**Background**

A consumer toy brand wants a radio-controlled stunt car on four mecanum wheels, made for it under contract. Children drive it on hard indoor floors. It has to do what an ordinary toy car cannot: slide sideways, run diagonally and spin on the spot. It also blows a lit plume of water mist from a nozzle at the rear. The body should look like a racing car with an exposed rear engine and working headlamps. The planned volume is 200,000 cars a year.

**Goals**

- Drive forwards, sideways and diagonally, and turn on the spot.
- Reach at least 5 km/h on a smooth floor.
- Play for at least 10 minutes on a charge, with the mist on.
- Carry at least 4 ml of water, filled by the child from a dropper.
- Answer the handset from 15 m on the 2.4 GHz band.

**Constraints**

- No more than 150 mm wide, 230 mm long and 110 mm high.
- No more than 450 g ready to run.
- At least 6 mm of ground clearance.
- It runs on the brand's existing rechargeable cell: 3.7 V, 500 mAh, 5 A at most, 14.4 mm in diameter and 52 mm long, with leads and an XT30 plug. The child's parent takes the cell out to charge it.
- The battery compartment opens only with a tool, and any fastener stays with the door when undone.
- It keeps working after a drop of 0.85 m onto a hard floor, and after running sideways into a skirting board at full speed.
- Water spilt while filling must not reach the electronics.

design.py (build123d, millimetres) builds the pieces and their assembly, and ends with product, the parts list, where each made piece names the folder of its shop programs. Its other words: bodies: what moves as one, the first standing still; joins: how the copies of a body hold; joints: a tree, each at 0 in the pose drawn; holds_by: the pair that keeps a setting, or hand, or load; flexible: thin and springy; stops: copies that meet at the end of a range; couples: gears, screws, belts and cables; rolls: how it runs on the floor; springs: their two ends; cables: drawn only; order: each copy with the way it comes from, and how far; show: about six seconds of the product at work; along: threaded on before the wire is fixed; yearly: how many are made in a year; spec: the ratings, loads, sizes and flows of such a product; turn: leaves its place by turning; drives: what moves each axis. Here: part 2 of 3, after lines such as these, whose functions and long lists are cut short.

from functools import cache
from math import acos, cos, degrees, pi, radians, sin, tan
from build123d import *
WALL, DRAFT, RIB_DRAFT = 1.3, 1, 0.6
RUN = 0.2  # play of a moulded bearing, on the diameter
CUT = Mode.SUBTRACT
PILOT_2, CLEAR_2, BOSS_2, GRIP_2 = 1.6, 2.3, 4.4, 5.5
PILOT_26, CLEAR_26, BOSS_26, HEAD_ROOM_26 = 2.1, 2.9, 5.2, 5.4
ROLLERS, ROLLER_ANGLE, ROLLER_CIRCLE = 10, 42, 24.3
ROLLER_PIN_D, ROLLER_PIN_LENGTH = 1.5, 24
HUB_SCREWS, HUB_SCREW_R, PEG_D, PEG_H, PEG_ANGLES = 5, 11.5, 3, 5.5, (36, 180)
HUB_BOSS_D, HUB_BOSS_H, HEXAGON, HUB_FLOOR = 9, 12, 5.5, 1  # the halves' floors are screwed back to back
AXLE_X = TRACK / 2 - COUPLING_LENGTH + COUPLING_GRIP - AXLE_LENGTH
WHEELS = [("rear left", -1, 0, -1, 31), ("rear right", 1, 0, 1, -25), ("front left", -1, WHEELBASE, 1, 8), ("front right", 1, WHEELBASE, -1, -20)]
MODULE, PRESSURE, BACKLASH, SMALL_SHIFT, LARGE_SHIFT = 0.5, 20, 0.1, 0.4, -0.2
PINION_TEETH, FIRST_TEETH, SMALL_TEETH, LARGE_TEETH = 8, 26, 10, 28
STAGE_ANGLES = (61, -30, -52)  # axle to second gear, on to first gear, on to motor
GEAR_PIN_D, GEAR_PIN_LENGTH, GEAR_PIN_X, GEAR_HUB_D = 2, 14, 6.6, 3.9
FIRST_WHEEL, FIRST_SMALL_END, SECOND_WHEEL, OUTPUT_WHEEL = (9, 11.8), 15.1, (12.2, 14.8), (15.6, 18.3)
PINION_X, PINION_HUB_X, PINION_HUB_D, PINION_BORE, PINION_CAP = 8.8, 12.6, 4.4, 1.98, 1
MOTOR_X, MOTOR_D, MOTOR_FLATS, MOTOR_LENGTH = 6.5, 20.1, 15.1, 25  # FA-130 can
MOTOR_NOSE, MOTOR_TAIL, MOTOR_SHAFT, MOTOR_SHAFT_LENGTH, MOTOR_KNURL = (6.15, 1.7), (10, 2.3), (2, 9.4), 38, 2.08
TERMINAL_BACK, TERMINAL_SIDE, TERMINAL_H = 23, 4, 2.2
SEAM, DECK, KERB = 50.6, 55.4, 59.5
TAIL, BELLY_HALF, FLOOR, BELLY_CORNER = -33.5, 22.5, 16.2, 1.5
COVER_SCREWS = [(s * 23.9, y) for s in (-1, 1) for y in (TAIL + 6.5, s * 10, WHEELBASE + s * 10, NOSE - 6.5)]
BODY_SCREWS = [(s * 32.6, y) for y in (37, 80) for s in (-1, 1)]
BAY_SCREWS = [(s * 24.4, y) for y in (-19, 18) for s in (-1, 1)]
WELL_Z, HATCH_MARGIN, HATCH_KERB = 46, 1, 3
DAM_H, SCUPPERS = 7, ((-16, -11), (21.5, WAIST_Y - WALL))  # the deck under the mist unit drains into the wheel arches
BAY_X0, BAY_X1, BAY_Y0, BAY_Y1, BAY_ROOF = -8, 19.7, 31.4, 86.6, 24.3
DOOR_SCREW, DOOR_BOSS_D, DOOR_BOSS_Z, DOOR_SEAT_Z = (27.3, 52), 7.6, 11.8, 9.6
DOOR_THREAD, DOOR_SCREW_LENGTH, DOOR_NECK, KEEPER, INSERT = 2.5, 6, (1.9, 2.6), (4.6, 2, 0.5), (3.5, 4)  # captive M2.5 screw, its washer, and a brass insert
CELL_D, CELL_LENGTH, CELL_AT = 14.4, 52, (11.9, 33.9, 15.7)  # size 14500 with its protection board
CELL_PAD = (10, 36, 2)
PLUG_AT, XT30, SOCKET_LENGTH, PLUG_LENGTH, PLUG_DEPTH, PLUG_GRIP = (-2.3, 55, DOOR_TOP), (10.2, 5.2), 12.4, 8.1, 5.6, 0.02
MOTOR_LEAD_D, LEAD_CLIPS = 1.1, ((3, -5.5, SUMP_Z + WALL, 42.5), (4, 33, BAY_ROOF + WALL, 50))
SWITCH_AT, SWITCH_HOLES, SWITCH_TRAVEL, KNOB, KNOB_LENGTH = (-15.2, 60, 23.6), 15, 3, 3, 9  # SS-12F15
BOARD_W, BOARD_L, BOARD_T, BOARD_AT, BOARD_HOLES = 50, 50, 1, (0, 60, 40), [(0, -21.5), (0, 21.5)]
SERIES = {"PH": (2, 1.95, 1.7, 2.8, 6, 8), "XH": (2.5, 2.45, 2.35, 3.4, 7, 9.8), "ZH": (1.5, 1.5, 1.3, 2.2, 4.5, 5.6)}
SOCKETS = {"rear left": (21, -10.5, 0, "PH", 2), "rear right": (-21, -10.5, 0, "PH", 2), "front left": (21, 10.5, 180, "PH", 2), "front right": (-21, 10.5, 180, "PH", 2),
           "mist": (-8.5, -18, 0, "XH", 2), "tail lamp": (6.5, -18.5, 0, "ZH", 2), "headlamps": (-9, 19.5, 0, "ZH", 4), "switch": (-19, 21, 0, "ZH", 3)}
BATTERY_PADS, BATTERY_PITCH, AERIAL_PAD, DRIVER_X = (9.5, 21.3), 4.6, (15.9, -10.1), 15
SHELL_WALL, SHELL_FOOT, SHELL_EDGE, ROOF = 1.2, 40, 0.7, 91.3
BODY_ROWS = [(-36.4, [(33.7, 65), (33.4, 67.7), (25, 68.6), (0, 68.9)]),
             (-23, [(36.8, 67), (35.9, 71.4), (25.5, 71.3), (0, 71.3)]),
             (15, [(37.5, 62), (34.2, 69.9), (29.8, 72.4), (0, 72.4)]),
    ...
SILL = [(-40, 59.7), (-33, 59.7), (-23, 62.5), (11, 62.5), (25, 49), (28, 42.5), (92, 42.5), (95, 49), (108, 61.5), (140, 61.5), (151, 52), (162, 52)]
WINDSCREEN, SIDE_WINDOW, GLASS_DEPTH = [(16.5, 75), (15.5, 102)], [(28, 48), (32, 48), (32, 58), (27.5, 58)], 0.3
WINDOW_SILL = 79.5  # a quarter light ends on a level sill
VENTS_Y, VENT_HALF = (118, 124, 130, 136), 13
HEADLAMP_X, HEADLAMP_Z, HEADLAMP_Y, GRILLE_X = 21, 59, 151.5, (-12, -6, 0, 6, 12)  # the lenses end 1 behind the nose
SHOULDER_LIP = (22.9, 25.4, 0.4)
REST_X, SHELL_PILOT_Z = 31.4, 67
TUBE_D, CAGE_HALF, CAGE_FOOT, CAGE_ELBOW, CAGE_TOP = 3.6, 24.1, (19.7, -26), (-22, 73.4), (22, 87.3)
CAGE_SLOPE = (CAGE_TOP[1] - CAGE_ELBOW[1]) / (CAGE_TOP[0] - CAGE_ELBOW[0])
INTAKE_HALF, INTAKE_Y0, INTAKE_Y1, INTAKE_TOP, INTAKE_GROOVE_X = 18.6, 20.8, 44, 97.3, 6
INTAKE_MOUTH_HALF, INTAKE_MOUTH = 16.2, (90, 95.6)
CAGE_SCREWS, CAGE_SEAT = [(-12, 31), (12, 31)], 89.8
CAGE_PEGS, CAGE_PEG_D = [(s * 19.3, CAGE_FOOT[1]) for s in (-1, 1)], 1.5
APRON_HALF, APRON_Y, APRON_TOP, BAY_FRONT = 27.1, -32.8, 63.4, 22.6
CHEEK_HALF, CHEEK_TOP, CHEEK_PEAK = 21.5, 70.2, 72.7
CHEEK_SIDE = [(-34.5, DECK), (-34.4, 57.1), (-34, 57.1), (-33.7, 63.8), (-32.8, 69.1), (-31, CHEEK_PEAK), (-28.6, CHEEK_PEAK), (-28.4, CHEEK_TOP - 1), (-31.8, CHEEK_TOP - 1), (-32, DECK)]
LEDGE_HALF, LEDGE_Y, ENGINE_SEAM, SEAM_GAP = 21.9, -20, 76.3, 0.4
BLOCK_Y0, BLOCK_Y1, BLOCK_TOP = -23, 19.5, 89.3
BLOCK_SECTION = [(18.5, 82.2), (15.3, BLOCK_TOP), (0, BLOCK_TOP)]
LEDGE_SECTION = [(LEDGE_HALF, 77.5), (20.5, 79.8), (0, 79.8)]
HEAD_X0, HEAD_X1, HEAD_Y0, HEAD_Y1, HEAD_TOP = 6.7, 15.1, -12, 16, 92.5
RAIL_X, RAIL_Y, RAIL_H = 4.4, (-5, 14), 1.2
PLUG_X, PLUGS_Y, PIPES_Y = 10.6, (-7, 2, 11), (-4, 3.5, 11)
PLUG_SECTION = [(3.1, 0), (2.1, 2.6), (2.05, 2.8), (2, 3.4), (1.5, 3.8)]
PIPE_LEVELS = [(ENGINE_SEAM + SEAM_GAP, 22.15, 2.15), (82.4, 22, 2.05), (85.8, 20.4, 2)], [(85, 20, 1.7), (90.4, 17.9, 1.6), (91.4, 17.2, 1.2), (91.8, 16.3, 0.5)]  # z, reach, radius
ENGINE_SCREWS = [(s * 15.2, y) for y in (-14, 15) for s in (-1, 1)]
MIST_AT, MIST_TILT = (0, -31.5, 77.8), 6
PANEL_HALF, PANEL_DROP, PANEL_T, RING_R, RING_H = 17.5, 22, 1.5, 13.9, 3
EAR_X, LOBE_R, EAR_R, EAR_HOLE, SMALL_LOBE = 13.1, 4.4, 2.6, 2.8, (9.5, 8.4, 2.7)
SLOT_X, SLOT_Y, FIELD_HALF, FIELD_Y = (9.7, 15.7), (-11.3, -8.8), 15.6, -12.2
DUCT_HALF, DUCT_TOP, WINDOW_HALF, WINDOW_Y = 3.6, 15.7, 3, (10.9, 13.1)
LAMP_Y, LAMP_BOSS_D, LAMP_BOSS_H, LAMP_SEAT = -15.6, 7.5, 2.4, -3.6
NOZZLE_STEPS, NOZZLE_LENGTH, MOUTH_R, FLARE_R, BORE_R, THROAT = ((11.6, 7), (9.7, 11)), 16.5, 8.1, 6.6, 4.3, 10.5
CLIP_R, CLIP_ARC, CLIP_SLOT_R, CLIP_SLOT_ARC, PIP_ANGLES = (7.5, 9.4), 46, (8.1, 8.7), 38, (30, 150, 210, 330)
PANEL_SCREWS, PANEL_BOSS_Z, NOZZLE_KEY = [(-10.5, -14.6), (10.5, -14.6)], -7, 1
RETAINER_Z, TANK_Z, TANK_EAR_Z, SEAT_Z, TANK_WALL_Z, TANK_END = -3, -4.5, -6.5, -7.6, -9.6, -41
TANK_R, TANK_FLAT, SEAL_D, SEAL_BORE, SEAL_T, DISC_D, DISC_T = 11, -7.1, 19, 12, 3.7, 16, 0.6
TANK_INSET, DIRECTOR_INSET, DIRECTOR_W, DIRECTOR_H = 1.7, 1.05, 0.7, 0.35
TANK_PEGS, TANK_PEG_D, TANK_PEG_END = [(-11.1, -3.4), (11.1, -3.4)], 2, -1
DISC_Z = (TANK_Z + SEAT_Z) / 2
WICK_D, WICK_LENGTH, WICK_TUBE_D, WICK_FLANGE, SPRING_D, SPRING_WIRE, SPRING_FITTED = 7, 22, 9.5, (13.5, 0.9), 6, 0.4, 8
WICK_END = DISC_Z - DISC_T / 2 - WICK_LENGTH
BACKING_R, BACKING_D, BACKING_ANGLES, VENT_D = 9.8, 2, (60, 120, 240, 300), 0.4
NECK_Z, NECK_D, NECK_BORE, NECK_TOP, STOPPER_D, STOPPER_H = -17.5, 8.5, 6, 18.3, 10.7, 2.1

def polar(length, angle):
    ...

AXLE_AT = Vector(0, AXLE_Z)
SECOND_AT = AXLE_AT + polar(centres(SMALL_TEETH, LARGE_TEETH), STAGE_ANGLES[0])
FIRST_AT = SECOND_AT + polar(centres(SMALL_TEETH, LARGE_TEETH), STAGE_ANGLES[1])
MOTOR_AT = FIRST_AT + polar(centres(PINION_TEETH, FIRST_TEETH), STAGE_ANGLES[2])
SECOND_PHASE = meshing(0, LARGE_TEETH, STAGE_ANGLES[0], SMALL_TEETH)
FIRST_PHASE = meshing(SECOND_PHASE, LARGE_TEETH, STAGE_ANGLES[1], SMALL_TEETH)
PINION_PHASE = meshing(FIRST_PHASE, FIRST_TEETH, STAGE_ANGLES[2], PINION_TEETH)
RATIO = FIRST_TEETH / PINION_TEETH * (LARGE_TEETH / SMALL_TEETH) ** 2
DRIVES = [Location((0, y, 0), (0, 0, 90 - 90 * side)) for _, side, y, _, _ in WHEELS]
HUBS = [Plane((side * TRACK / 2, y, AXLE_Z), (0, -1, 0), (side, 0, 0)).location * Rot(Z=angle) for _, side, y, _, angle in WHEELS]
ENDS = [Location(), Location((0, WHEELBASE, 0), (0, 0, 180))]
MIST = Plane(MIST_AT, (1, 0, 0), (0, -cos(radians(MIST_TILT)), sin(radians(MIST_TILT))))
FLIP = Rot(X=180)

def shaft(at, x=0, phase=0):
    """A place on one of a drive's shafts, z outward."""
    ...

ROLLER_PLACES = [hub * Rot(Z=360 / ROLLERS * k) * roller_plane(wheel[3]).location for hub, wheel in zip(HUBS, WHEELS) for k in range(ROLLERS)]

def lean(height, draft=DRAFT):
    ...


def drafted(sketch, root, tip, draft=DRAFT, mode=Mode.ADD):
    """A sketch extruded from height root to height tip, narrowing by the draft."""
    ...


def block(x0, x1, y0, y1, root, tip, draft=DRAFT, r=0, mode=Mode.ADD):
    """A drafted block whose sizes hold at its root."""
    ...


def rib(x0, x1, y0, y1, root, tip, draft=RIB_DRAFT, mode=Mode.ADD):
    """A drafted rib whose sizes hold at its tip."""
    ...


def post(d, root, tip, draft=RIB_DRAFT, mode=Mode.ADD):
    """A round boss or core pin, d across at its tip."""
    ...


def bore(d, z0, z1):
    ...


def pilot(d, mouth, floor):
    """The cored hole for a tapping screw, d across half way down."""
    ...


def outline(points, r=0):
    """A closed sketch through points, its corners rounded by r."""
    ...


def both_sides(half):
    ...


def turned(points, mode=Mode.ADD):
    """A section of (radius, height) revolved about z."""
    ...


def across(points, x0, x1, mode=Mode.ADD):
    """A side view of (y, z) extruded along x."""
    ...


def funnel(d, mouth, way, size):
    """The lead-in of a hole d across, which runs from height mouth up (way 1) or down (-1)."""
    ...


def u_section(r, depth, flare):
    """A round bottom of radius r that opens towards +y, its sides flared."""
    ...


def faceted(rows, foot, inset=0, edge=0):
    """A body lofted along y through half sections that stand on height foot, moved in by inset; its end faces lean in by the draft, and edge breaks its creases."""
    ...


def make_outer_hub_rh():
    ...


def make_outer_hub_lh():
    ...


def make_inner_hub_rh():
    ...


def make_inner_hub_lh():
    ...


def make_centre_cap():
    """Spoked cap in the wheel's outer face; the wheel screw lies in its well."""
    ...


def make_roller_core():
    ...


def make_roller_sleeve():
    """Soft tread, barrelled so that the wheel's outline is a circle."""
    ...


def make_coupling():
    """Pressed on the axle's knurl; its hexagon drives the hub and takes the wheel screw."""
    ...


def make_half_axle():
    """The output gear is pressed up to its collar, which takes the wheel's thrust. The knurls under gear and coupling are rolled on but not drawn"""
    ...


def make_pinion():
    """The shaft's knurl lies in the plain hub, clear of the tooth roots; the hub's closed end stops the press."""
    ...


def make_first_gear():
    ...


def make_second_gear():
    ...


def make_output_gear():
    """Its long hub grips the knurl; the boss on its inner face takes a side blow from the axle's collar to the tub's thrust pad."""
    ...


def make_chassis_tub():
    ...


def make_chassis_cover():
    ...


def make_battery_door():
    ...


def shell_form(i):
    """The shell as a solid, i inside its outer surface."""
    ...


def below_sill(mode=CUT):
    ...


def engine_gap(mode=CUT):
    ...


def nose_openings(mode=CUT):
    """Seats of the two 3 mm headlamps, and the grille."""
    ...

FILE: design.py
@cache
def make_shell():
    with BuildPart() as bosses:
        with Locations(*BODY_SCREWS):
            post(BOSS_26, ROOF, WELL_Z + WALL)
        with Locations(*DRIVES):
            rib(REST_X - 0.6, REST_X + 0.6, -3, 3, ROOF, KERB)
        for side in (-1, 1):
            rib(side * HEADLAMP_X - 3, side * HEADLAMP_X + 3, HEADLAMP_Y + 1, HEADLAMP_Y + 3, ROOF, HEADLAMP_Z - 3)
        add(shell_form(SHELL_WALL / 2), mode=Mode.INTERSECT)
    with BuildPart() as panes:  # windscreen, quarter lights and bonnet vents lie a little below the skin
        drafted(outline(both_sides(WINDSCREEN), 2), ROOF + 1, APRON_TOP, 0)
        for side in (-1, 1):
            drafted(outline([(side * x, y) for x, y in SIDE_WINDOW]), ROOF + 1, WINDOW_SILL, 0)
        with Locations(*((0, y) for y in VENTS_Y)):
            block(-VENT_HALF, VENT_HALF, -1.5, 1.5, ROOF, APRON_TOP, 0, 1)
        add(shell_form(GLASS_DEPTH), mode=CUT)
    with BuildPart() as shell:
        add(shell_form(0))
        add(shell_form(SHELL_WALL), mode=CUT)
        below_sill()
        engine_gap()
        for side in (-1, 1):
            tail = BODY_ROWS[0][0] + lean(SILL[0][1] - SHELL_FOOT)
            block(side * SHOULDER_LIP[0], side * SHOULDER_LIP[1], tail + 0.05, tail + SHELL_WALL - 0.05, SILL[0][1] + 0.1, SILL[0][1] - SHOULDER_LIP[2])
        add(panes.part, mode=CUT)
        add(bosses.part)
        with Locations(*BODY_SCREWS):
            pilot(PILOT_26 - 0.1, WELL_Z + WALL, SHELL_PILOT_Z)
        with Locations(*CAGE_SCREWS):
            post(BOSS_2 + 2 * WALL, ROOF - 1, CAGE_SEAT - WALL)
            post(BOSS_2 + 0.3, ROOF, CAGE_SEAT, DRAFT, CUT)
            bore(CLEAR_2, CAGE_SEAT, CAGE_SEAT - WALL)
        nose_openings()
    return shell.part


def intake_mouth(mode=CUT):
    with Locations(Plane.XZ.location):
        block(-INTAKE_MOUTH_HALF, INTAKE_MOUTH_HALF, *INTAKE_MOUTH, 0.5 - INTAKE_Y0, -INTAKE_Y0 - 1.3, 15, 1.2, mode)


@cache
def make_roll_cage():
    (foot_x, foot_y), (top_y, top_z) = CAGE_FOOT, CAGE_TOP
    half = [(foot_x, foot_y), (CAGE_HALF, CAGE_ELBOW[0]), (CAGE_HALF, top_y)]
    corners = [(x, y, top_z + (y - top_y) * CAGE_SLOPE) for x, y in both_sides(half)]
    with BuildPart() as intake:
        add(faceted([(INTAKE_Y0, [(INTAKE_HALF, INTAKE_TOP), (0, INTAKE_TOP)]), (INTAKE_Y1, [(INTAKE_HALF - 1, INTAKE_TOP - 1), (0, INTAKE_TOP - 1)])], top_z))
        fillet([e for e in intake.edges() if e.center().Z > INTAKE_TOP - 1 and abs(e.center().X) > INTAKE_HALF - 2], 2.4)
        rib(-CAGE_HALF, CAGE_HALF, top_y + TUBE_D / 2 + 0.1, 2 * INTAKE_Y1, top_z, ROOF, mode=CUT)
        block(WALL - INTAKE_HALF + 1, INTAKE_HALF - WALL - 1, top_y + TUBE_D / 2 + 0.5, INTAKE_Y1 - WALL, ROOF, INTAKE_TOP - 2.3, r=2, mode=CUT)
        for side in (-1, 1):
            x = side * INTAKE_GROOVE_X
            groove = Plane.XZ.offset(1 - INTAKE_Y0) * outline([(x, INTAKE_TOP - 1), (x + 2.2, INTAKE_TOP + 0.5), (x - 2.2, INTAKE_TOP + 0.5)])
            extrude(groove, INTAKE_Y1, dir=(0, 1, 0), mode=CUT)
        intake_mouth()
    with BuildPart() as cage:
        with BuildLine() as path:
            FilletPolyline(*corners, radius=2.4)
        with BuildSketch(Plane(corners[0], z_dir=path.line % 0)):
            Circle(TUBE_D / 2)
        sweep(path=path.line)
        with Locations(corners[0], corners[-1]):
            Sphere(TUBE_D / 2 + 0.02)
        with Locations(*CAGE_PEGS):
            post(CAGE_PEG_D, corners[0][2] - 0.8, CHEEK_TOP - WALL + 0.1)
        add(intake.part)
        rib(1 - CAGE_HALF, CAGE_HALF - 1, top_y, top_y + 1, top_z, ENGINE_SEAM + 0.5)  # bulkhead
        with Locations(*CAGE_SCREWS):
            post(BOSS_2, INTAKE_TOP - 2, CAGE_SEAT)
            pilot(PILOT_2, CAGE_SEAT, CAGE_SEAT + GRIP_2)
    return cage.part


# ---- Mock engine
def behind_panel(half, depth):
    """All that lies within half of the centre line and to the rear of a plane depth inside the rear panel's face."""
    with BuildPart() as pocket:
        block(-half - lean(ENGINE_SEAM - DECK), half + lean(ENGINE_SEAM - DECK), 2 * TAIL, 0, ENGINE_SEAM + 1, DECK - 1, RIB_DRAFT)
        split(bisect_by=MIST.offset(-depth), keep=Keep.TOP)
    return pocket.part


@cache
def bay_form(i):
    """The engine bay as a solid, i inside its outer surface; the room runs out at the front and under the side flanges."""
    out = 5 if i else 0
    with BuildPart() as form:
        block(-APRON_HALF - out, APRON_HALF + out, APRON_Y + i, BAY_FRONT + out, DECK, APRON_TOP - i)
        block(i - CHEEK_HALF, CHEEK_HALF - i, APRON_Y + 0.3 + i, LEDGE_Y + 3, DECK, CHEEK_TOP - i, RIB_DRAFT)
        rib(i - PANEL_HALF - 0.2, PANEL_HALF + 0.2 - i, MIST_AT[1] + 1 + i, LEDGE_Y + 3, DECK, ENGINE_SEAM - i)
        rib(i - LEDGE_HALF, LEDGE_HALF - i, LEDGE_Y + i, BAY_FRONT - 0.4 + out, DECK, ENGINE_SEAM - i)
        add(behind_panel(PANEL_HALF - 1.6 + i, i - PANEL_BOSS_Z), mode=CUT)
        if i:  # the cheeks are solid beside the panel
            add(behind_panel(CHEEK_HALF - 1.3 + i, PANEL_T + i), mode=CUT)
    return form.part


def panel_seat():
    return behind_panel(PANEL_HALF + 0.05, PANEL_T + 0.05)


@cache
def tank_gap():
    """The way down into the bay for tank, lamp leads and the panel's screws."""
    floor = MIST_AT[2] - TANK_R - 1.8
    with BuildPart() as gap:
        block(-PANEL_HALF + 1, PANEL_HALF - 1, 2 * TAIL, LEDGE_Y + 0.3, ENGINE_SEAM + 1, floor, RIB_DRAFT)
        block(-TANK_R - 0.8, TANK_R + 0.8, 2 * TAIL, BAY_FRONT - 5, ENGINE_SEAM + 1, floor, RIB_DRAFT)
        for x, y, r in [(*p, CLEAR_2 / 2) for p in PANEL_SCREWS] + [(0, LAMP_Y, 2.6)]:
            extrude(MIST.location * Pos(x, y, PANEL_BOSS_Z + 1) * u_section(r, 6, 2), WALL + 2, dir=-MIST.z_dir)
    return gap.part


@cache
def make_engine_bay():
    with BuildPart() as cheek:
        across(CHEEK_SIDE, PANEL_HALF, CHEEK_HALF + 1)
        front = [(PANEL_HALF + 0.2, DECK), (CHEEK_HALF + 0.05, DECK), (CHEEK_HALF - 0.15, CHEEK_TOP + 0.3), (PANEL_HALF + 0.45, CHEEK_PEAK)]
        extrude(Plane.XZ * outline(front), -2 * TAIL, dir=(0, -1, 0), mode=Mode.INTERSECT)
        mirror(about=Plane.YZ)
    with BuildPart() as bay:
        add(bay_form(0))
        add(cheek.part)
        add(bay_form(WALL), mode=CUT)
        add(panel_seat(), mode=CUT)
        add(tank_gap(), mode=CUT)
        with Locations(*BAY_SCREWS):
            bore(CLEAR_2, APRON_TOP - WALL, APRON_TOP)
        with Locations(*ENGINE_SCREWS):
            bore(CLEAR_2, ENGINE_SEAM - WALL, ENGINE_SEAM)
        with Locations(*CAGE_PEGS):
            bore(CAGE_PEG_D + RUN, CHEEK_TOP - WALL, CHEEK_TOP)
    return bay.part


@cache
def engine_form(i):
    """The engine cover as a solid, i inside its outer surface: block, ledge, two cylinder heads and the hood behind the nozzle ring."""
    foot = ENGINE_SEAM + SEAM_GAP
    with BuildPart() as form:
        add(faceted([(BLOCK_Y0, BLOCK_SECTION), (BLOCK_Y1, BLOCK_SECTION)], DECK, i))
        add(faceted([(LEDGE_Y, LEDGE_SECTION), (BLOCK_Y1 - 1, LEDGE_SECTION)], foot - 2, i))
        for side in (-1, 1):
            block(side * (HEAD_X0 + i), side * (HEAD_X1 - i), HEAD_Y0 + i, HEAD_Y1 - i, BLOCK_TOP - 2, HEAD_TOP - i, r=2 - i)
        if not i:
            fillet(form.edges().group_by(Axis.Z)[-1], 0.8)
        with BuildSketch(MIST.offset(-PANEL_T - 0.1)):
            Circle(RING_R - 0.8 - i)
            with Locations((-EAR_X, 0), (EAR_X, 0)):
                add(Rot(Z=180) * u_section(LOBE_R - 0.3 - i, 5, DRAFT))
        extrude(amount=NECK_Z)
        split(bisect_by=Plane.XY.offset(foot), keep=Keep.TOP)
    return form.part


def exhaust_pipe():
    """A header that climbs the block's side to a cylinder head."""
    with BuildPart() as pipe:
        for levels in PIPE_LEVELS:
            for z, reach, r in levels:
                with BuildSketch(Plane.XY.offset(z)):
                    with Locations((reach - r, 0)):
                        add(Rot(Z=90) * u_section(r, reach - r - HEAD_X1 + 1, 0))
            loft(ruled=True)
    return pipe.part


def filler_hole(mode=CUT):
    with Locations((0, MIST.from_local_coords((0, TANK_R + 1, NECK_Z)).Y)):
        post(NECK_D + 1, HEAD_TOP, BLOCK_TOP - WALL - 0.5, DRAFT, mode)


@cache
def make_engine_cover():
    with BuildPart() as bosses:
        with Locations(*ENGINE_SCREWS):
            post(BOSS_2, HEAD_TOP, ENGINE_SEAM + SEAM_GAP)
        add(engine_form(WALL / 2), mode=Mode.INTERSECT)
    with BuildPart() as cover:
        add(engine_form(0))
        for side in (-1, 1):
            block(side * RAIL_X, side * (HEAD_X0 + 0.5), *RAIL_Y, BLOCK_TOP - 0.1, BLOCK_TOP + RAIL_H, 20, 1)
        with Locations(*(Location((0, y, 0), (0, 0, a)) for y in PIPES_Y for a in (0, 180))):
            add(exhaust_pipe())
        with Locations(*((s * PLUG_X, y, HEAD_TOP) for y in PLUGS_Y for s in (-1, 1))):
            turned([(0, 0), *PLUG_SECTION, (0, PLUG_SECTION[-1][1])])
            post(2, -WALL, PLUG_SECTION[-1][1] - WALL, 8, CUT)
        add(engine_form(WALL), mode=CUT)
        add(bosses.part)
        with Locations(*ENGINE_SCREWS):
            post(BOSS_2, ENGINE_SEAM + SEAM_GAP, ENGINE_SEAM, 0)
            pilot(PILOT_2, ENGINE_SEAM, ENGINE_SEAM + GRIP_2 + 1)
        filler_hole()
    return cover.part


# ---- Mist unit
def ears():
    return Locations((-EAR_X, 0), (EAR_X, 0))


def panel_window(mode=CUT):
    block(-WINDOW_HALF, WINDOW_HALF, *WINDOW_Y, -PANEL_T, RING_H, mode=mode)


def make_rear_panel():
    lobe_x, lobe_y, lobe_r = SMALL_LOBE
    with BuildPart() as panel:
        with BuildSketch():
            Rectangle(2 * PANEL_HALF, PANEL_DROP, align=(Align.CENTER, Align.MAX))
            Rectangle(14.4, PANEL_DROP + 0.3, align=(Align.CENTER, Align.MAX))
            Circle(RING_R + 0.1)
            Rectangle(2 * DUCT_HALF, DUCT_TOP, align=(Align.CENTER, Align.MIN))
            with ears():
                Circle(LOBE_R + 0.05)
            with Locations((-lobe_x, lobe_y), (lobe_x, lobe_y)):
                Circle(lobe_r)
        extrude(amount=-PANEL_T)
        block(-FIELD_HALF, FIELD_HALF, -PANEL_DROP - 2, FIELD_Y, 0, -0.5, 60, mode=CUT)
        for side in (-1, 1):
            slot = [(SLOT_X[0], SLOT_Y[0]), (SLOT_X[1], SLOT_Y[0]), (SLOT_X[1], SLOT_Y[1] - 0.6), (SLOT_X[1] - 0.6, SLOT_Y[1]), (SLOT_X[0], SLOT_Y[1])]
            drafted(outline([(side * x, y) for x, y in slot]), 0, -PANEL_T, 0, CUT)
        turned([(0, -PANEL_T), (RING_R, -PANEL_T), (RING_R, 0), (RING_R - 0.1, RING_H - 0.4), (RING_R - 0.5, RING_H), (0, RING_H)])
        with ears():
            post(2 * LOBE_R - 1, 0, RING_H - 1, 10)
            post(2 * EAR_R + 1.2, 0, RING_H, 2)
        with Locations((-lobe_x, lobe_y), (lobe_x, lobe_y)):
            post(2 * lobe_r - 1.6, 0, 0.8, 10)
        block(-DUCT_HALF, DUCT_HALF, WINDOW_Y[0], DUCT_TOP, 0, RING_H - 0.3)
        block(0.8 - DUCT_HALF, DUCT_HALF - 0.8, RING_R + 0.1, DUCT_TOP - 0.7, RING_H, RING_H - 1, mode=CUT)
        with Locations((0, LAMP_Y)):
            drafted(u_section(LAMP_BOSS_D / 2, 3, 0), -0.5, LAMP_BOSS_H)
            post(LAMP_BOSS_D - 0.2, -PANEL_T, LAMP_SEAT)
        post(2 * (RING_R - 1.6), LAMP_SEAT, RING_H - PANEL_T, DRAFT, CUT)
        with Locations((0, LAMP_Y)):
            drafted(outline([(-2.6, 1.4), (2.6, 1.4), (1, 3.7), (-1, 3.7)]), RING_H, LAMP_BOSS_H, 0, CUT)
            post(5.1, RING_H, LAMP_SEAT, RIB_DRAFT, CUT)  # seat of a 5 mm LED
        bore(2 * (BORE_R + WALL) + RUN, 0, RING_H)
        block(-NOZZLE_KEY / 2 - 0.1, NOZZLE_KEY / 2 + 0.1, -BORE_R - WALL - NOZZLE_KEY - 0.1, 0, 0, RING_H, 0, mode=CUT)
        panel_window()
        with ears():
            post(BOSS_2, RING_H - PANEL_T, RETAINER_Z)
        with Locations(*TANK_PEGS):
            post(BOSS_2 - 0.2, RING_H - PANEL_T, RETAINER_Z)
            bore(TANK_PEG_D + RUN / 2, RETAINER_Z, RING_H - PANEL_T - 0.5)
            funnel(TANK_PEG_D + RUN / 2, RETAINER_Z, 1, 0.3)
        with ears():
            pilot(PILOT_2, RETAINER_Z, RING_H)
        with Locations(*(polar(BACKING_R, a) for a in BACKING_ANGLES)):  # these back the retainer against the seal's push
            post(BACKING_D, RING_H - PANEL_T, RETAINER_Z)
        with Locations(*PANEL_SCREWS):
            post(BOSS_2, -PANEL_T, PANEL_BOSS_Z)
            pilot(PILOT_2, PANEL_BOSS_Z, PANEL_BOSS_Z + GRIP_2)
    return panel.part


def ring_sector(r0, r1, arc):
    with BuildSketch() as sector:
        Circle(r1)
        Circle(r0, mode=CUT)
        Polygon((0, 0), polar(2 * r1, -arc / 2), polar(2 * r1, arc / 2), align=None, mode=Mode.INTERSECT)
    return sector.sketch


def make_nozzle():
    (flange_r, flange_z), (step_r, step_z) = NOZZLE_STEPS
    tube_end = RETAINER_Z + 0.3
    with BuildPart() as nozzle:
        turned([(BORE_R - 0.15, tube_end), (BORE_R + WALL - 0.15, tube_end), (BORE_R + WALL + 0.05, THROAT - 1), (step_r - WALL - 0.2, THROAT - 1),
                (step_r - WALL - 0.1, flange_z - WALL), (flange_r - 1.9, flange_z - WALL), (flange_r - 1.8, RING_H), (flange_r + 0.1, RING_H),
                (flange_r, flange_z - 0.4), (flange_r - 0.4, flange_z), (step_r + 0.1, flange_z), (step_r, step_z - 0.4), (step_r - 0.4, step_z),
                (MOUTH_R + 0.5, step_z), (MOUTH_R, NOZZLE_LENGTH - 0.3), (MOUTH_R - 0.3, NOZZLE_LENGTH), (FLARE_R + 0.8, NOZZLE_LENGTH),
                (FLARE_R, NOZZLE_LENGTH - 0.8), (BORE_R + 0.4, THROAT + 0.5), (BORE_R, THROAT)])
        with ears():
            post(2 * EAR_R, RING_H, flange_z + 0.3, DRAFT)
            post(EAR_HOLE, flange_z + 0.3, RING_H, RIB_DRAFT, CUT)
        rib(-NOZZLE_KEY / 2, NOZZLE_KEY / 2, -BORE_R - WALL - NOZZLE_KEY + 0.1, -BORE_R - 0.5, THROAT - 1, 0)  # key that keeps the ears level
        with PolarLocations(0, 2):  # two slotted clips follow the mouth's round
            drafted(ring_sector(*CLIP_R, CLIP_ARC), step_z - 0.5, NOZZLE_LENGTH - 1, 1.5)
            drafted(ring_sector(*CLIP_SLOT_R, CLIP_SLOT_ARC), NOZZLE_LENGTH - 0.9, NOZZLE_LENGTH - 1.6, 0, CUT)
        with Locations(*(polar(step_r - 0.1, a) for a in PIP_ANGLES)):
            post(1, flange_z - 0.2, step_z - 0.8, 2)
        block(-WINDOW_HALF, WINDOW_HALF, WINDOW_Y[0], RING_R, flange_z, RING_H, RIB_DRAFT, mode=CUT)
    return nozzle.part

def eared_ring(z0, z1):
    with BuildSketch() as plan:
        Circle(TANK_R)
        SlotCenterToCenter(2 * EAR_X, BOSS_2 + 0.2)
        with Locations(*TANK_PEGS):
            Circle(BOSS_2 / 2)
        with ears():
            Circle(CLEAR_2 / 2, mode=CUT)
    drafted(plan.sketch, z0, z1, 0)


def make_disc_retainer():
    """Pressed on the tank's pegs, it holds disc and wick against the spring until the screws go in."""
    with BuildPart() as retainer:
        eared_ring(TANK_Z, RETAINER_Z)
        with Locations(*TANK_PEGS):
            bore(TANK_PEG_D - 0.04, TANK_Z, RETAINER_Z)
            funnel(TANK_PEG_D - 0.04, TANK_Z, 1, 0.3)
        turned([(0, TANK_Z), (BORE_R + 0.8, TANK_Z), (BORE_R + 0.2, RETAINER_Z), (0, RETAINER_Z)], CUT)
        block(-1.6, 1.6, 0, SEAL_BORE / 2 + 1, TANK_Z, RETAINER_Z, 0, 0.5, CUT)  # way out for the disc's leads
    return retainer.part


def make_disc_seal():
    """Grips the rim of the 16 mm atomiser disc; squeezed from 3.7 to 3.1."""
    with BuildPart() as seal:
        Cylinder(SEAL_D / 2, SEAL_T)
        Hole(SEAL_BORE / 2)
        fillet(seal.edges().filter_by(GeomType.CIRCLE), 0.5)
        Cylinder(DISC_D / 2, DISC_T, mode=CUT)
    return seal.part


def tank_section(i):
    with BuildSketch() as section:
        Circle(TANK_R - i)
        with Locations((0, TANK_FLAT + i)):
            Rectangle(3 * TANK_R, TANK_R, align=(Align.CENTER, Align.MAX), mode=CUT)
    return section.sketch


def wick_flange(play=0, mode=Mode.ADD):
    """Its two flats keep the tube's slots upright."""
    with BuildSketch() as flange:
        Circle(WICK_FLANGE[0] / 2 + play)
        Rectangle(SEAL_D, WICK_TUBE_D + 2 * (0.9 + play), mode=Mode.INTERSECT)
    drafted(flange.sketch, SEAT_Z, SEAT_Z - WICK_FLANGE[1], 0, mode)


def tank_room(mode=CUT):
    drafted(tank_section(TANK_INSET), TANK_END, TANK_WALL_Z, RIB_DRAFT, mode)


def make_tank():
    """Holds 5 ml beside the wick. Two pegs carry the retainer and find the rear panel."""
    with BuildPart() as tank:
        eared_ring(TANK_EAR_Z, TANK_Z)
        with Locations(*TANK_PEGS):
            r = TANK_PEG_D / 2
            turned([(0, TANK_Z), (r, TANK_Z), (r, RETAINER_Z + 0.7), (r - 0.3, TANK_PEG_END), (0, TANK_PEG_END)])
        post(2 * TANK_R - 0.1, TANK_EAR_Z, TANK_WALL_Z)
        drafted(tank_section(0.1), TANK_WALL_Z, TANK_END, RIB_DRAFT)
        with Locations(Location((0, 0, NECK_Z), (-90, 0, 0))):
            post(NECK_D, 0, NECK_TOP)
            post(NECK_BORE - 0.2, NECK_TOP, 0, RIB_DRAFT, CUT)
        tank_room()
        post(SEAL_D + 0.4, TANK_Z, SEAT_Z, DRAFT, CUT)
        wick_flange(RUN / 2, CUT)
        bore(WICK_TUBE_D + RUN, SEAT_Z, TANK_WALL_Z)
    return tank.part


def make_tank_lid():
    """A spigot locates it, and an energy director runs round the middle of the tank's rim. Drawn as moulded: the weld melts the ridge and closes the gap"""
    face, flank = TANK_END - DIRECTOR_H, 40
    with BuildPart() as lid:
        drafted(tank_section(DIRECTOR_INSET - DIRECTOR_W / 2), face, TANK_END, flank)
        drafted(tank_section(DIRECTOR_INSET + DIRECTOR_W / 2 - lean(DIRECTOR_H, flank)), TANK_END, face, flank, CUT)
        drafted(tank_section(0.4), face, face - WALL, 0)
        drafted(tank_section(TANK_INSET + 0.1), face, TANK_END + 1.2, 2)
        drafted(tank_section(TANK_INSET + 1.2), TANK_END + 1.2, face, 2, CUT)
    return lid.part


def wick_bore(mode=CUT):
    post(WICK_D + 0.1, SEAT_Z, WICK_END - SPRING_FITTED, 0.55, mode)


def make_wick_tube():
    end = WICK_END - SPRING_FITTED - 1
    with BuildPart() as tube:
        wick_flange()
        post(WICK_TUBE_D - 2 * lean(end - SEAT_Z, 0.55) + 0.1, SEAT_Z, end, 0.55)
        wick_bore()
        for side in (-1, 1):  # water reaches the wick through two slots
            block(-1.7, 1.7, side * (WICK_D / 2 - 0.6), side * WICK_TUBE_D, end, TANK_WALL_Z - 2, mode=CUT)
    return tube.part


def make_wick_spring():
    with BuildPart() as spring:
        post(SPRING_D, 0, SPRING_FITTED, 0)
        Hole(SPRING_D / 2 - SPRING_WIRE)
    return spring.part


def make_stopper():
    plug, head = NECK_BORE / 2 + 0.4, STOPPER_D / 2
    with BuildPart() as stopper:
        turned([(0, STOPPER_H), (head - 0.4, STOPPER_H), (head, STOPPER_H - 0.4), (head, 0.9), (head - 0.5, 0.8), (head - 0.7, 0),
                (plug, 0), (plug - 0.05, -3.5), (plug - 0.7, -4.5), (1.5, -4.5), (1.3, 0), (0, 0)])
        turned([(0, 0), (0.6, 0), (VENT_D / 2, STOPPER_H - 0.6), (VENT_D / 2, STOPPER_H), (0, STOPPER_H)], CUT)  # lets air in; too fine for water to run out
    return stopper.part


# ---- Electrics and other bought parts
def make_main_board():
    with BuildPart() as board:
        with BuildSketch():
            RectangleRounded(BOARD_W, BOARD_L, 1.5)
            with Locations(*BOARD_HOLES):
                Circle(1.1, mode=CUT)
        extrude(amount=BOARD_T)
    return board.part


def make_motor_driver():
    """HTSSOP-16."""
    with BuildPart() as chip:
        block(-2.2, 2.2, -2.5, 2.5, 0, 1.1, 8)
        with GridLocations(0, 0.65, 1, 8):
            block(-3.2, 3.2, -0.12, 0.12, 0, 0.3, 0)
    return chip.part


def make_motor():
    with BuildPart() as motor:
        with BuildSketch():
            Circle(MOTOR_D / 2)
            Rectangle(MOTOR_D, MOTOR_FLATS, mode=Mode.INTERSECT)
        extrude(amount=-MOTOR_LENGTH)
        post(MOTOR_NOSE[0], 0, MOTOR_NOSE[1], 0)
        post(MOTOR_TAIL[0], -MOTOR_LENGTH, -MOTOR_LENGTH - MOTOR_TAIL[1], 0)
        with Locations(*((s * TERMINAL_SIDE, MOTOR_FLATS / 2 + TERMINAL_H / 2, -TERMINAL_BACK) for s in (-1, 1))):
            Box(1.8, TERMINAL_H, 0.4)
        bore(MOTOR_SHAFT[0] + 0.05, MOTOR_NOSE[1], -MOTOR_LENGTH - MOTOR_TAIL[1])
    return motor.part


def make_motor_shaft():
    with BuildPart() as rotor:
        post(MOTOR_SHAFT[0], MOTOR_SHAFT[1] - MOTOR_SHAFT_LENGTH, MOTOR_SHAFT[1], 0)
        chamfer(rotor.edges().sort_by(Axis.Z)[-1], 0.2)
        with BuildSketch(Plane.XY.offset(PINION_HUB_X - MOTOR_X + 0.3)):  # fine straight knurl under the pinion's hub
            Polygon(*(polar(MOTOR_SHAFT[0] / 2 - 0.05 if k % 2 else MOTOR_KNURL / 2, 15 * k) for k in range(24)), align=None)
        extrude(amount=MOTOR_X + MOTOR_SHAFT[1] - PINION_HUB_X - 0.7)
    return rotor.part


def make_cell():
    with BuildPart() as cell:
        post(CELL_D, 0, CELL_LENGTH, 0)
        fillet(cell.edges().filter_by(GeomType.CIRCLE), 1)
    return cell.part


def make_cell_pad():
    """Self-adhesive foam under the bay's roof; the door presses the cell into it."""
    with BuildPart() as pad:
        block(-CELL_PAD[0] / 2, CELL_PAD[0] / 2, -CELL_PAD[1] / 2, CELL_PAD[1] / 2, 0, CELL_PAD[2], 0, 1)
    return pad.part


def xt30(inset, y0, y1, mode=Mode.ADD):
    """The keyed section of an XT30 connector, along y."""
    x, z0, z1, key = XT30[0] / 2 - inset, inset, XT30[1] - inset, 1.2
    section = outline([(-x, z0), (x - key, z0), (x, z0 + key), (x, z1 - key), (x - key, z1), (-x, z1)])
    add(extrude(Plane.XZ.offset(-y0) * section, y1 - y0, dir=(0, 1, 0), mode=Mode.PRIVATE), mode=mode)


def make_battery_socket():
    with BuildPart() as socket:
        xt30(0, 0, SOCKET_LENGTH)
        xt30(0.6, 0, PLUG_DEPTH, CUT)
    return socket.part


def make_battery_plug():
    with BuildPart() as plug:
        xt30(0, -PLUG_LENGTH, 0)
        xt30(0.6 - PLUG_GRIP, 0, PLUG_DEPTH)
    return plug.part


def jst(name, plug):
    """The socket or the plug of one of the board's connectors, about the middle of its pins; a rib on the plug keys it."""
    series, poles = SOCKETS[name][3:]
    pitch, end, back, front, height, mated = SERIES[series]
    half, wall, mode = pitch * (poles - 1) / 2 + end, 0.5 - plug * PLUG_GRIP, Mode.ADD if plug else CUT
    with BuildPart() as housing:
        block(-half, half, -front, back, *((height, mated) if plug else (0, height)), 0)
        block(wall - half, half - wall, wall - front, back - wall, 1.5, height, 0, mode=mode)
        block(-0.5, 0.5, back - wall, back, 2.5, height, 0, mode=mode)
    return housing.part


def make_motor_socket():
    return jst("rear left", False)


def make_motor_plug():
    return jst("rear left", True)


def make_mist_socket():
    return jst("mist", False)


def make_mist_plug():
    return jst("mist", True)


def make_tail_lamp_socket():
    return jst("tail lamp", False)


def make_tail_lamp_plug():
    return jst("tail lamp", True)


def make_headlamp_socket():
    return jst("headlamps", False)


def make_headlamp_plug():
    return jst("headlamps", True)


def make_switch_socket():
    return jst("switch", False)


def make_switch_plug():
    return jst("switch", True)


def make_switch():
    with BuildPart() as switch:
        block(-2.9, 2.9, -9.8, 9.8, 0, 0.5, 0, 1)
        with GridLocations(0, SWITCH_HOLES, 1, 2):
            Hole(CLEAR_2 / 2)
        block(-2.9, 2.9, -5.3, 5.3, 0.5, 5.5, 0)
        with GridLocations(0, 3, 1, 3):
            block(-0.8, 0.8, -0.2, 0.2, 5.5, 8, 0)
        travel = (KNOB + SWITCH_TRAVEL) / 2
        block(-KNOB / 2 - 0.05, KNOB / 2 + 0.05, -travel, travel, 0, 1, 0, mode=CUT)
        block(-KNOB / 2 - 0.55, KNOB / 2 + 0.55, -travel, travel, 1, 3.1, 0, mode=CUT)
    return switch.part


def make_switch_slider():
    with BuildPart() as slider:
        block(-KNOB / 2, KNOB / 2, -KNOB / 2, KNOB / 2, -KNOB_LENGTH, 1.05, 0)
        block(-KNOB / 2 - 0.5, KNOB / 2 + 0.5, -KNOB / 2, KNOB / 2, 1.05, 3.05, 0)
    return slider.part


def make_atomiser_disc():
    with BuildPart() as disc:
        Cylinder(DISC_D / 2, DISC_T)
        turned([(0, DISC_T / 2), (1.8, DISC_T / 2), (1, DISC_T), (0, DISC_T + 0.1)])
    return disc.part


def make_wick():
    with BuildPart() as wick:
        post(WICK_D, 0, WICK_LENGTH, 0)
    return wick.part


def led(d, height):
    with BuildPart() as lamp:
        post(d + 0.8, 0, 1, 0)
        post(d, 1, height, 0)
        fillet(lamp.edges().sort_by(Axis.Z)[-1], d / 2 - 0.05)
        with GridLocations(2.5, 0, 2, 1):
            block(-0.25, 0.25, -0.25, 0.25, 0, -4, 0)
    return lamp.part


def make_tail_lamp():
    return led(5, 8.6)


def make_headlamp():
    return led(3, 5.2)


def pin(d, length):
    with BuildPart() as dowel:
        post(d, 0, length, 0)
        chamfer(dowel.edges().filter_by(GeomType.CIRCLE), d / 10)
    return dowel.part


def make_roller_pin():
    return pin(ROLLER_PIN_D, ROLLER_PIN_LENGTH)


def make_gear_pin():
    return pin(GEAR_PIN_D, GEAR_PIN_LENGTH)


def tapping_screw(d, length):
    head, height = 0.95 * d, 0.83 * d
    with BuildPart() as screw:
        turned([(0, -length), (0.1 * d, -length), (d / 2, 0.8 * d - length), (d / 2, 0), (head, 0), (head, 0.58 * height), (0.68 * head, height), (0, height)])
        with PolarLocations(0, 2, angular_range=180):
            block(-d / 2, d / 2, -d / 8, d / 8, height, height / 2, 0, mode=CUT)
    return screw.part


def make_screw_2x6():
    return tapping_screw(2, 6)


def make_screw_2x8():
    return tapping_screw(2, 8)


def make_screw_26x8():
    return tapping_screw(2.6, 8)


def make_door_screw():
    """Pan head, waisted under the head so that its washer keeps it in the door."""
    r, (neck_d, neck), height = DOOR_THREAD / 2, DOOR_NECK, 2.1
    with BuildPart() as screw:
        turned([(0, -DOOR_SCREW_LENGTH), (r - 0.3, -DOOR_SCREW_LENGTH), (r, 0.3 - DOOR_SCREW_LENGTH), (r, -neck), (neck_d / 2, -neck), (neck_d / 2, 0),
                (2 * r, 0), (2 * r, 1), (1.2 * r, height), (0, height)])
        with PolarLocations(0, 2, angular_range=180):
            block(-r, r, -r / 4, r / 4, height, height / 2, 0, mode=CUT)
    return screw.part


def make_retaining_washer():
    with BuildPart() as washer:
        post(KEEPER[0], 0, KEEPER[2], 0)
        Hole(KEEPER[1] / 2)
    return washer.part


def make_door_insert():
    with BuildPart() as insert:
        post(INSERT[0], 0, -INSERT[1], 0)
        Hole(DOOR_THREAD / 2)
    return insert.part


# ---- Where the screws go
HUB_SCREW_PLACES = [hub * FLIP * Pos(polar(HUB_SCREW_R, 360 / HUB_SCREWS * k)) * Pos(Z=HUB_FLOOR) for hub in HUBS for k in range(HUB_SCREWS)]
SMALL_SCREWS = {
    "hub": HUB_SCREW_PLACES,
    "switch": [Pos(SWITCH_AT) * Pos(0, s * SWITCH_HOLES / 2, 0.5) for s in (-1, 1)],
    "board": [Pos(BOARD_AT) * Pos(x, y, BOARD_T) for x, y in BOARD_HOLES],
    "cover": [Pos(x, y, DECK) for x, y in COVER_SCREWS],
    "panel": [MIST.location * Pos(x, y, PANEL_BOSS_Z - WALL) * FLIP for x, y in PANEL_SCREWS],
    "engine": [Pos(x, y, ENGINE_SEAM - WALL) * FLIP for x, y in ENGINE_SCREWS],
    "bay": [Pos(x, y, APRON_TOP) for x, y in BAY_SCREWS],
    "cage": [Pos(x, y, CAGE_SEAT - WALL) * FLIP for x, y in CAGE_SCREWS],
}
LARGE_SCREWS = {
    "wheel": [hub * Pos(Z=2 * WALL) for hub in HUBS],
    "body": [Pos(x, y, WELL_Z) * FLIP for x, y in BODY_SCREWS],
}
ON_BOARD = {name: Pos(BOARD_AT) * Location((x, y, BOARD_T), (0, 0, angle)) for name, (x, y, angle, _, _) in SOCKETS.items()}
HEADLAMPS = [Location((s * HEADLAMP_X, HEADLAMP_Y - 0.1, HEADLAMP_Z), (-90, 0, 0)) for s in (-1, 1)]
TAIL_LAMP = MIST.location * Pos(0, LAMP_Y, LAMP_SEAT - 1)

if __name__ == "__main__":
    outer_rh, outer_lh, inner_rh, inner_lh = make_outer_hub_rh(), make_outer_hub_lh(), make_inner_hub_rh(), make_inner_hub_lh()
    core, sleeve, roller_pin, cap, coupling, axle = make_roller_core(), make_roller_sleeve(), make_roller_pin(), make_centre_cap(), make_coupling(), make_half_axle()
    motor, rotor, pinion, first, second, output, gear_pin = make_motor(), make_motor_shaft(), make_pinion(), make_first_gear(), make_second_gear(), make_output_gear(), make_gear_pin()
    small_screw, tank_screw, large_screw, headlamp = make_screw_2x6(), make_screw_2x8(), make_screw_26x8(), make_headlamp()
    motor_socket, motor_plug, driver = make_motor_socket(), make_motor_plug(), make_motor_driver()
    right_hand, left_hand = ([hub for hub, wheel in zip(HUBS, WHEELS) if wheel[3] == hand] for hand in (1, -1))
    mist = MIST.location
    assembly = Compound(children=[
        Location() * make_chassis_tub(),  # Chassis tub-1
        Location() * make_chassis_cover(),  # Chassis cover-1
        Location() * make_battery_door(),  # Battery door-1
        Location() * make_shell(),  # Shell-1
        Location() * make_roll_cage(),  # Roll cage-1
        Location() * make_engine_bay(),  # Engine bay-1
        Location() * make_engine_cover(),  # Engine cover-1
        mist * make_rear_panel(),  # Rear panel-1
        mist * make_nozzle(),  # Nozzle-1
        mist * make_disc_retainer(),  # Disc retainer-1
        mist * Pos(Z=DISC_Z) * make_disc_seal(),  # Disc seal-1
        mist * Pos(Z=DISC_Z) * make_atomiser_disc(),  # Atomiser disc-1
        mist * make_tank(),  # Tank-1
        mist * make_tank_lid(),  # Tank lid-1
        mist * make_wick_tube(),  # Wick tube-1
        mist * Pos(Z=WICK_END) * make_wick(),  # Wick-1
        mist * Pos(Z=WICK_END - SPRING_FITTED) * make_wick_spring(),  # Wick spring-1
        mist * Location((0, NECK_TOP, NECK_Z), (-90, 0, 0)) * make_stopper(),  # Stopper-1
        TAIL_LAMP * make_tail_lamp(),  # Tail lamp-1
        *[place * headlamp for place in HEADLAMPS],  # Headlamp
        Location(BOARD_AT) * make_main_board(),  # Main board-1
        *[Pos(BOARD_AT) * Pos(s * DRIVER_X, 0, BOARD_T) * driver for s in (-1, 1)],  # Motor driver
        *[ON_BOARD[wheel[0]] * motor_socket for wheel in WHEELS],  # Motor socket
        *[ON_BOARD[wheel[0]] * motor_plug for wheel in WHEELS],  # Motor plug
        ON_BOARD["mist"] * make_mist_socket(),  # Mist socket-1
        ON_BOARD["mist"] * make_mist_plug(),  # Mist plug-1
        ON_BOARD["tail lamp"] * make_tail_lamp_socket(),  # Tail lamp socket-1
        ON_BOARD["tail lamp"] * make_tail_lamp_plug(),  # Tail lamp plug-1
        ON_BOARD["headlamps"] * make_headlamp_socket(),  # Headlamp socket-1
        ON_BOARD["headlamps"] * make_headlamp_plug(),  # Headlamp plug-1
        ON_BOARD["switch"] * make_switch_socket(),  # Switch socket-1
        ON_BOARD["switch"] * make_switch_plug(),  # Switch plug-1
        Location(CELL_AT, (-90, 0, 0)) * make_cell(),  # Cell-1
        Location((CELL_AT[0], CELL_AT[1] + CELL_LENGTH / 2, BAY_ROOF - CELL_PAD[2])) * make_cell_pad(),  # Cell pad-1
        Location(PLUG_AT) * make_battery_socket(),  # Battery socket-1
        Location(PLUG_AT) * make_battery_plug(),  # Battery plug-1
        Location(SWITCH_AT) * make_switch(),  # Switch-1
        Location(SWITCH_AT) * Pos(Y=SWITCH_TRAVEL / 2) * make_switch_slider(),  # Switch slider-1
        *[drive * shaft(MOTOR_AT, MOTOR_X) * motor for drive in DRIVES],  # Motor
        *[drive * shaft(MOTOR_AT, MOTOR_X) * rotor for drive in DRIVES],  # Motor shaft
        *[drive * shaft(MOTOR_AT, 0, PINION_PHASE) * pinion for drive in DRIVES],  # Pinion
        *[drive * shaft(FIRST_AT, 0, FIRST_PHASE) * first for drive in DRIVES],  # First gear
        *[drive * shaft(SECOND_AT, 0, SECOND_PHASE) * second for drive in DRIVES],  # Second gear
        *[drive * shaft(AXLE_AT) * output for drive in DRIVES],  # Output gear
        *[drive * shaft(at, GEAR_PIN_X) * gear_pin for drive in DRIVES for at in (FIRST_AT, SECOND_AT)],  # Gear pin
        *[drive * shaft(AXLE_AT, AXLE_X) * axle for drive in DRIVES],  # Half axle
        *[hub * coupling for hub in HUBS],  # Coupling
        *[hub * outer_rh for hub in right_hand],  # Outer hub RH
        *[hub * outer_lh for hub in left_hand],  # Outer hub LH
        *[hub * FLIP * inner_rh for hub in right_hand],  # Inner hub RH
        *[hub * FLIP * inner_lh for hub in left_hand],  # Inner hub LH
        *[hub * cap for hub in HUBS],  # Centre cap
        *[place * core for place in ROLLER_PLACES],  # Roller core
        *[place * sleeve for place in ROLLER_PLACES],  # Roller sleeve
        *[place * Pos(Z=-ROLLER_PIN_LENGTH / 2) * roller_pin for place in ROLLER_PLACES],  # Roller pin
        *[place * small_screw for places in SMALL_SCREWS.values() for place in places],  # Screw 2x6
        *[mist * Pos(s * EAR_X, 0, TANK_EAR_Z) * FLIP * tank_screw for s in (-1, 1)],  # Screw 2x8
        *[place * large_screw for places in LARGE_SCREWS.values() for place in places],  # Screw 2.6x8
        Location((*DOOR_SCREW, DOOR_SEAT_Z)) * FLIP * make_door_screw(),  # Door screw-1
        Location((*DOOR_SCREW, DOOR_BOSS_Z - KEEPER[2] - 0.1)) * make_retaining_washer(),  # Retaining washer-1
        Location((*DOOR_SCREW, DOOR_BOSS_Z)) * FLIP * make_door_insert(),  # Door insert-1
    ])


# ---- The product
def copies(name, first, count=1):
    return [f"{name}-{first + k}" for k in range(count)]


def screws(name, sets):
    """The copies of one screw, by the place that they serve."""
    named, first = {}, 1
    for use, places in sets.items():
        named[use], first = copies(name, first, len(places)), first + len(places)
    return named


def xyz(v):
    return [round(c, 4) + 0 for c in Vector(v)]


def way(place, local=(0, 0, 1)):
    return xyz((place * Pos(local)).position - place.position)


def put(names, direction, travel):
    return {"put": [names] if isinstance(names, str) else names, "from": xyz(direction), "travel": travel}


def group(name, first, *steps):
    return {"group": name, "steps": [{"put": [first] if isinstance(first, str) else first}, *steps]}


def hinge(name, on, place):
    return {"name": name, "type": "hinge", "on": on, "moves": name, "at": xyz(place.position), "axis": way(place)}


def moulded(folder, material, finish):
    return {"folder": folder, "material": material, "finish": finish}


def cable(colour, points, d):
    points = [Vector(p) for p in points]
    ahead, behind = [*points[1:], points[-1]], [points[0], *points[:-1]]
    return {"d": d, "finish": f"{colour} plastic", "through": [["chassis", xyz(p), xyz(((a - p).normalized() if (a - p).length else Vector()) + ((p - b).normalized() if (p - b).length else Vector()))] for p, a, b in zip(points, ahead, behind)]}


def into_plug(name, k):
    """A lead's last points: down into its plug, k half pitches from the middle."""
    pitch, *_, mated = SERIES[SOCKETS[name][3]]
    return [(ON_BOARD[name] * Pos(k * pitch / 2, 0, mated + rise)).position for rise in (4, 0)]


def through_fork(x, y, top, d, k):
    """The upper (k = 1) or lower lead's points before and behind a fork."""
    return [Vector(x, y + s * 1.2, top - 1.1 - d + k * d / 2) for s in (-1, 1)]


UP, DOWN, OUT = Vector(0, 0, 1), Vector(0, 0, -1), MIST.z_dir
small, large = screws("Screw 2x6", SMALL_SCREWS), screws("Screw 2.6x8", LARGE_SCREWS)
bodies, joints, couples, drives, joins, gear_steps, wheel_steps, treads, cables = {"chassis": ["Chassis tub-1"]}, [], [], [], [], [], [], [], []
for n, ((corner, side, y, hand, _), drive, hub) in enumerate(zip(WHEELS, DRIVES, HUBS), 1):
    outward, wheel, rotor_name, first_name, second_name = Vector(side, 0, 0), f"{corner} wheel", f"{corner} rotor", f"{corner} first gear", f"{corner} second gear"
    halves = [f"{half} hub {'RH' if hand > 0 else 'LH'}-{1 + (y > 0)}" for half in ("Outer", "Inner")]
    hub_screws, wheel_screw = small["hub"][HUB_SCREWS * (n - 1):HUB_SCREWS * n], large["wheel"][n - 1]
    numbers = range(ROLLERS * (n - 1) + 1, ROLLERS * n + 1)
    bodies[wheel] = [f"Half axle-{n}", f"Output gear-{n}", f"Coupling-{n}", *halves, f"Centre cap-{n}", *hub_screws, wheel_screw, *copies("Roller pin", numbers[0], ROLLERS)]
    bodies |= {second_name: [f"Second gear-{n}"], first_name: [f"First gear-{n}"], rotor_name: [f"Motor shaft-{n}", f"Pinion-{n}"]}
    joints += [hinge(name, "chassis", drive * shaft(at, x)) for name, at, x in
               ((wheel, AXLE_AT, OUTPUT_WHEEL[1]), (second_name, SECOND_AT, SECOND_WHEEL[0]), (first_name, FIRST_AT, FIRST_WHEEL[1]), (rotor_name, MOTOR_AT, MOTOR_X))]
    couples += [{"follows": second_name, "drive": wheel, "ratio": -LARGE_TEETH / SMALL_TEETH, "between": [f"Second gear-{n}", f"Output gear-{n}"]},
                {"follows": first_name, "drive": second_name, "ratio": -LARGE_TEETH / SMALL_TEETH, "between": [f"First gear-{n}", f"Second gear-{n}"]},
                {"follows": rotor_name, "drive": first_name, "ratio": -FIRST_TEETH / PINION_TEETH, "between": [f"Pinion-{n}", f"First gear-{n}"]}]
    drives += [{"joint": wheel, "by": [f"Motor-{n}", f"Motor shaft-{n}"], "rated": 0.015, "peak": 0.028, "speed": round(15000 / RATIO * 6), "brake": False}]
    joins += [[f"Pinion-{n}", f"Motor shaft-{n}", "press"], [f"Output gear-{n}", f"Half axle-{n}", "press"], [f"Coupling-{n}", f"Half axle-{n}", "press"]]
    # the shafts go in one at a time, the second gear last: it is set on the first gear's teeth and rolled down into its seats
    pitch_point = SECOND_AT + polar(MODULE * LARGE_TEETH / 2, STAGE_ANGLES[1])
    gear_steps += [group(f"motor {n}", [f"Motor-{n}", f"Motor shaft-{n}"], put(f"Pinion-{n}", outward, 10)), put(f"@motor {n}", UP, 40),
                   group(f"axle {n}", f"Half axle-{n}", put(f"Output gear-{n}", -outward, 26), put(f"Coupling-{n}", outward, 12)),
                   put(f"@axle {n}", UP, 35),
                   group(f"first {n}", f"First gear-{n}", put(f"Gear pin-{2 * n - 1}", outward, 14)), put(f"@first {n}", UP, 30),
                   group(f"second {n}", f"Second gear-{n}", put(f"Gear pin-{2 * n}", outward, 14)),
                   {"put": [f"@second {n}"], "turn": {"at": xyz((drive * shaft(pitch_point)).position), "axis": xyz(outward), "angle": -10},
                    "path": [xyz(Vector(way(drive * Plane.YZ.location, polar(1, 120))) * 3.5), [0, 0, 22]]}]
    roller_steps = []
    for k in numbers:
        place, name = ROLLER_PLACES[k - 1], f"roller {k}"
        bodies[name] = [f"Roller core-{k}", f"Roller sleeve-{k}"]
        joints += [hinge(name, wheel, place)]
        joins += [[f"Roller sleeve-{k}", f"Roller core-{k}", "overmould"]]
        # the sleeve is moulded round its core, not pushed on
        roller_steps += [group(name, f"Roller core-{k}", put(f"Roller sleeve-{k}", way(place), ROLLER_PIN_LENGTH), put(f"Roller pin-{k}", way(place), ROLLER_PIN_LENGTH)),
                         put(f"@{name}", way(place, (0, 0, -1)), ROLLER_PIN_LENGTH + 6)]
    treads += [[wheel, *copies("Roller sleeve", numbers[0], ROLLERS)]]
    wheel_steps += [group(wheel, halves[0], *roller_steps, put(halves[1], -outward, 15), put(hub_screws, -outward, 20)), put(f"@{wheel}", outward, 15),
                    put(f"Centre cap-{n}", outward, 13), put(wheel_screw, outward, 20)]
    end, outboard = ENDS[y > 0], (side < 0) == (y == 0)
    for k, colour in ((-1, "blue"), (1, "yellow")):  # an outboard motor's leads are clipped in the lane between the two inner ribs, which wall off the gears
        tab = (drive * shaft(MOTOR_AT, MOTOR_X) * Pos(k * TERMINAL_SIDE, MOTOR_FLATS / 2 + TERMINAL_H, -TERMINAL_BACK)).position
        clipped = [p for x, at, _, top in LEAD_CLIPS for p in through_fork(x, at, top, MOTOR_LEAD_D, k)]
        ahead, behind = [(12.5, -14 - k, 43 + k), (5.5, -11, 41 + k), clipped[0] - Vector(0, 1, 0)], [clipped[-1] + Vector(0, 1, 0), (8, 37.5, 48.5 + k), (14.5, 40, 52 + k), (19 + k, 46, 56)]
        lane = [*ahead, *clipped, *behind] if outboard else [(k - 18, 31, 45), (k - 20, 43, 52)]
        cables += [cable(colour, [tab, tab + Vector(0, 0, 3.5), *((end * Pos(Vector(p))).position for p in lane), *into_plug(corner, k)], MOTOR_LEAD_D)]

# Rails: BAT 3.7 V from the protected 500 mAh 5 A cell by the 15 A battery plug and socket and 22 AWG leads to J1, the resettable 4.5 A fuse F1 and the main switch Q3:
#   2.2 A running, 4.3 A at most (four motors at their limit, mist and lamps). The slide switch on J2 carries only Q3's gate current, and stops every drive.
#   Motors: drivers U4 and U5 (DRV8833, 1.5 A a bridge, with dead time and thermal cut-out), one pair of leads from J3 to J6 (2 A) to each motor. A 0.22 ohm shunt
#   makes each bridge chop at 0.91 A in a start, reversal or jam; the controller reads the shunts, and turns off a motor that stays there for a second.
#   Atomiser: Q1 and the tapped step-up coil L1 (0.6 A, 1.5 W at 110 kHz, J7). Lamps: Q2 (tail lamp on J8, headlamps on J9, 15 mA each).
#   2.5 V from regulator U3 (30 mA), held up through dips by D2 and C2, feeds controller U1 and receiver U2 with its wire aerial. There are no brakes or encoders.
board_rear, board_front, board_top = BOARD_AT[1] - BOARD_L / 2, BOARD_AT[1] + BOARD_L / 2, BOARD_AT[2] + BOARD_T
over_kerb, over_dam, over_end = DECK + HATCH_KERB + 2.5, DECK + DAM_H + 2, board_front + 2.5
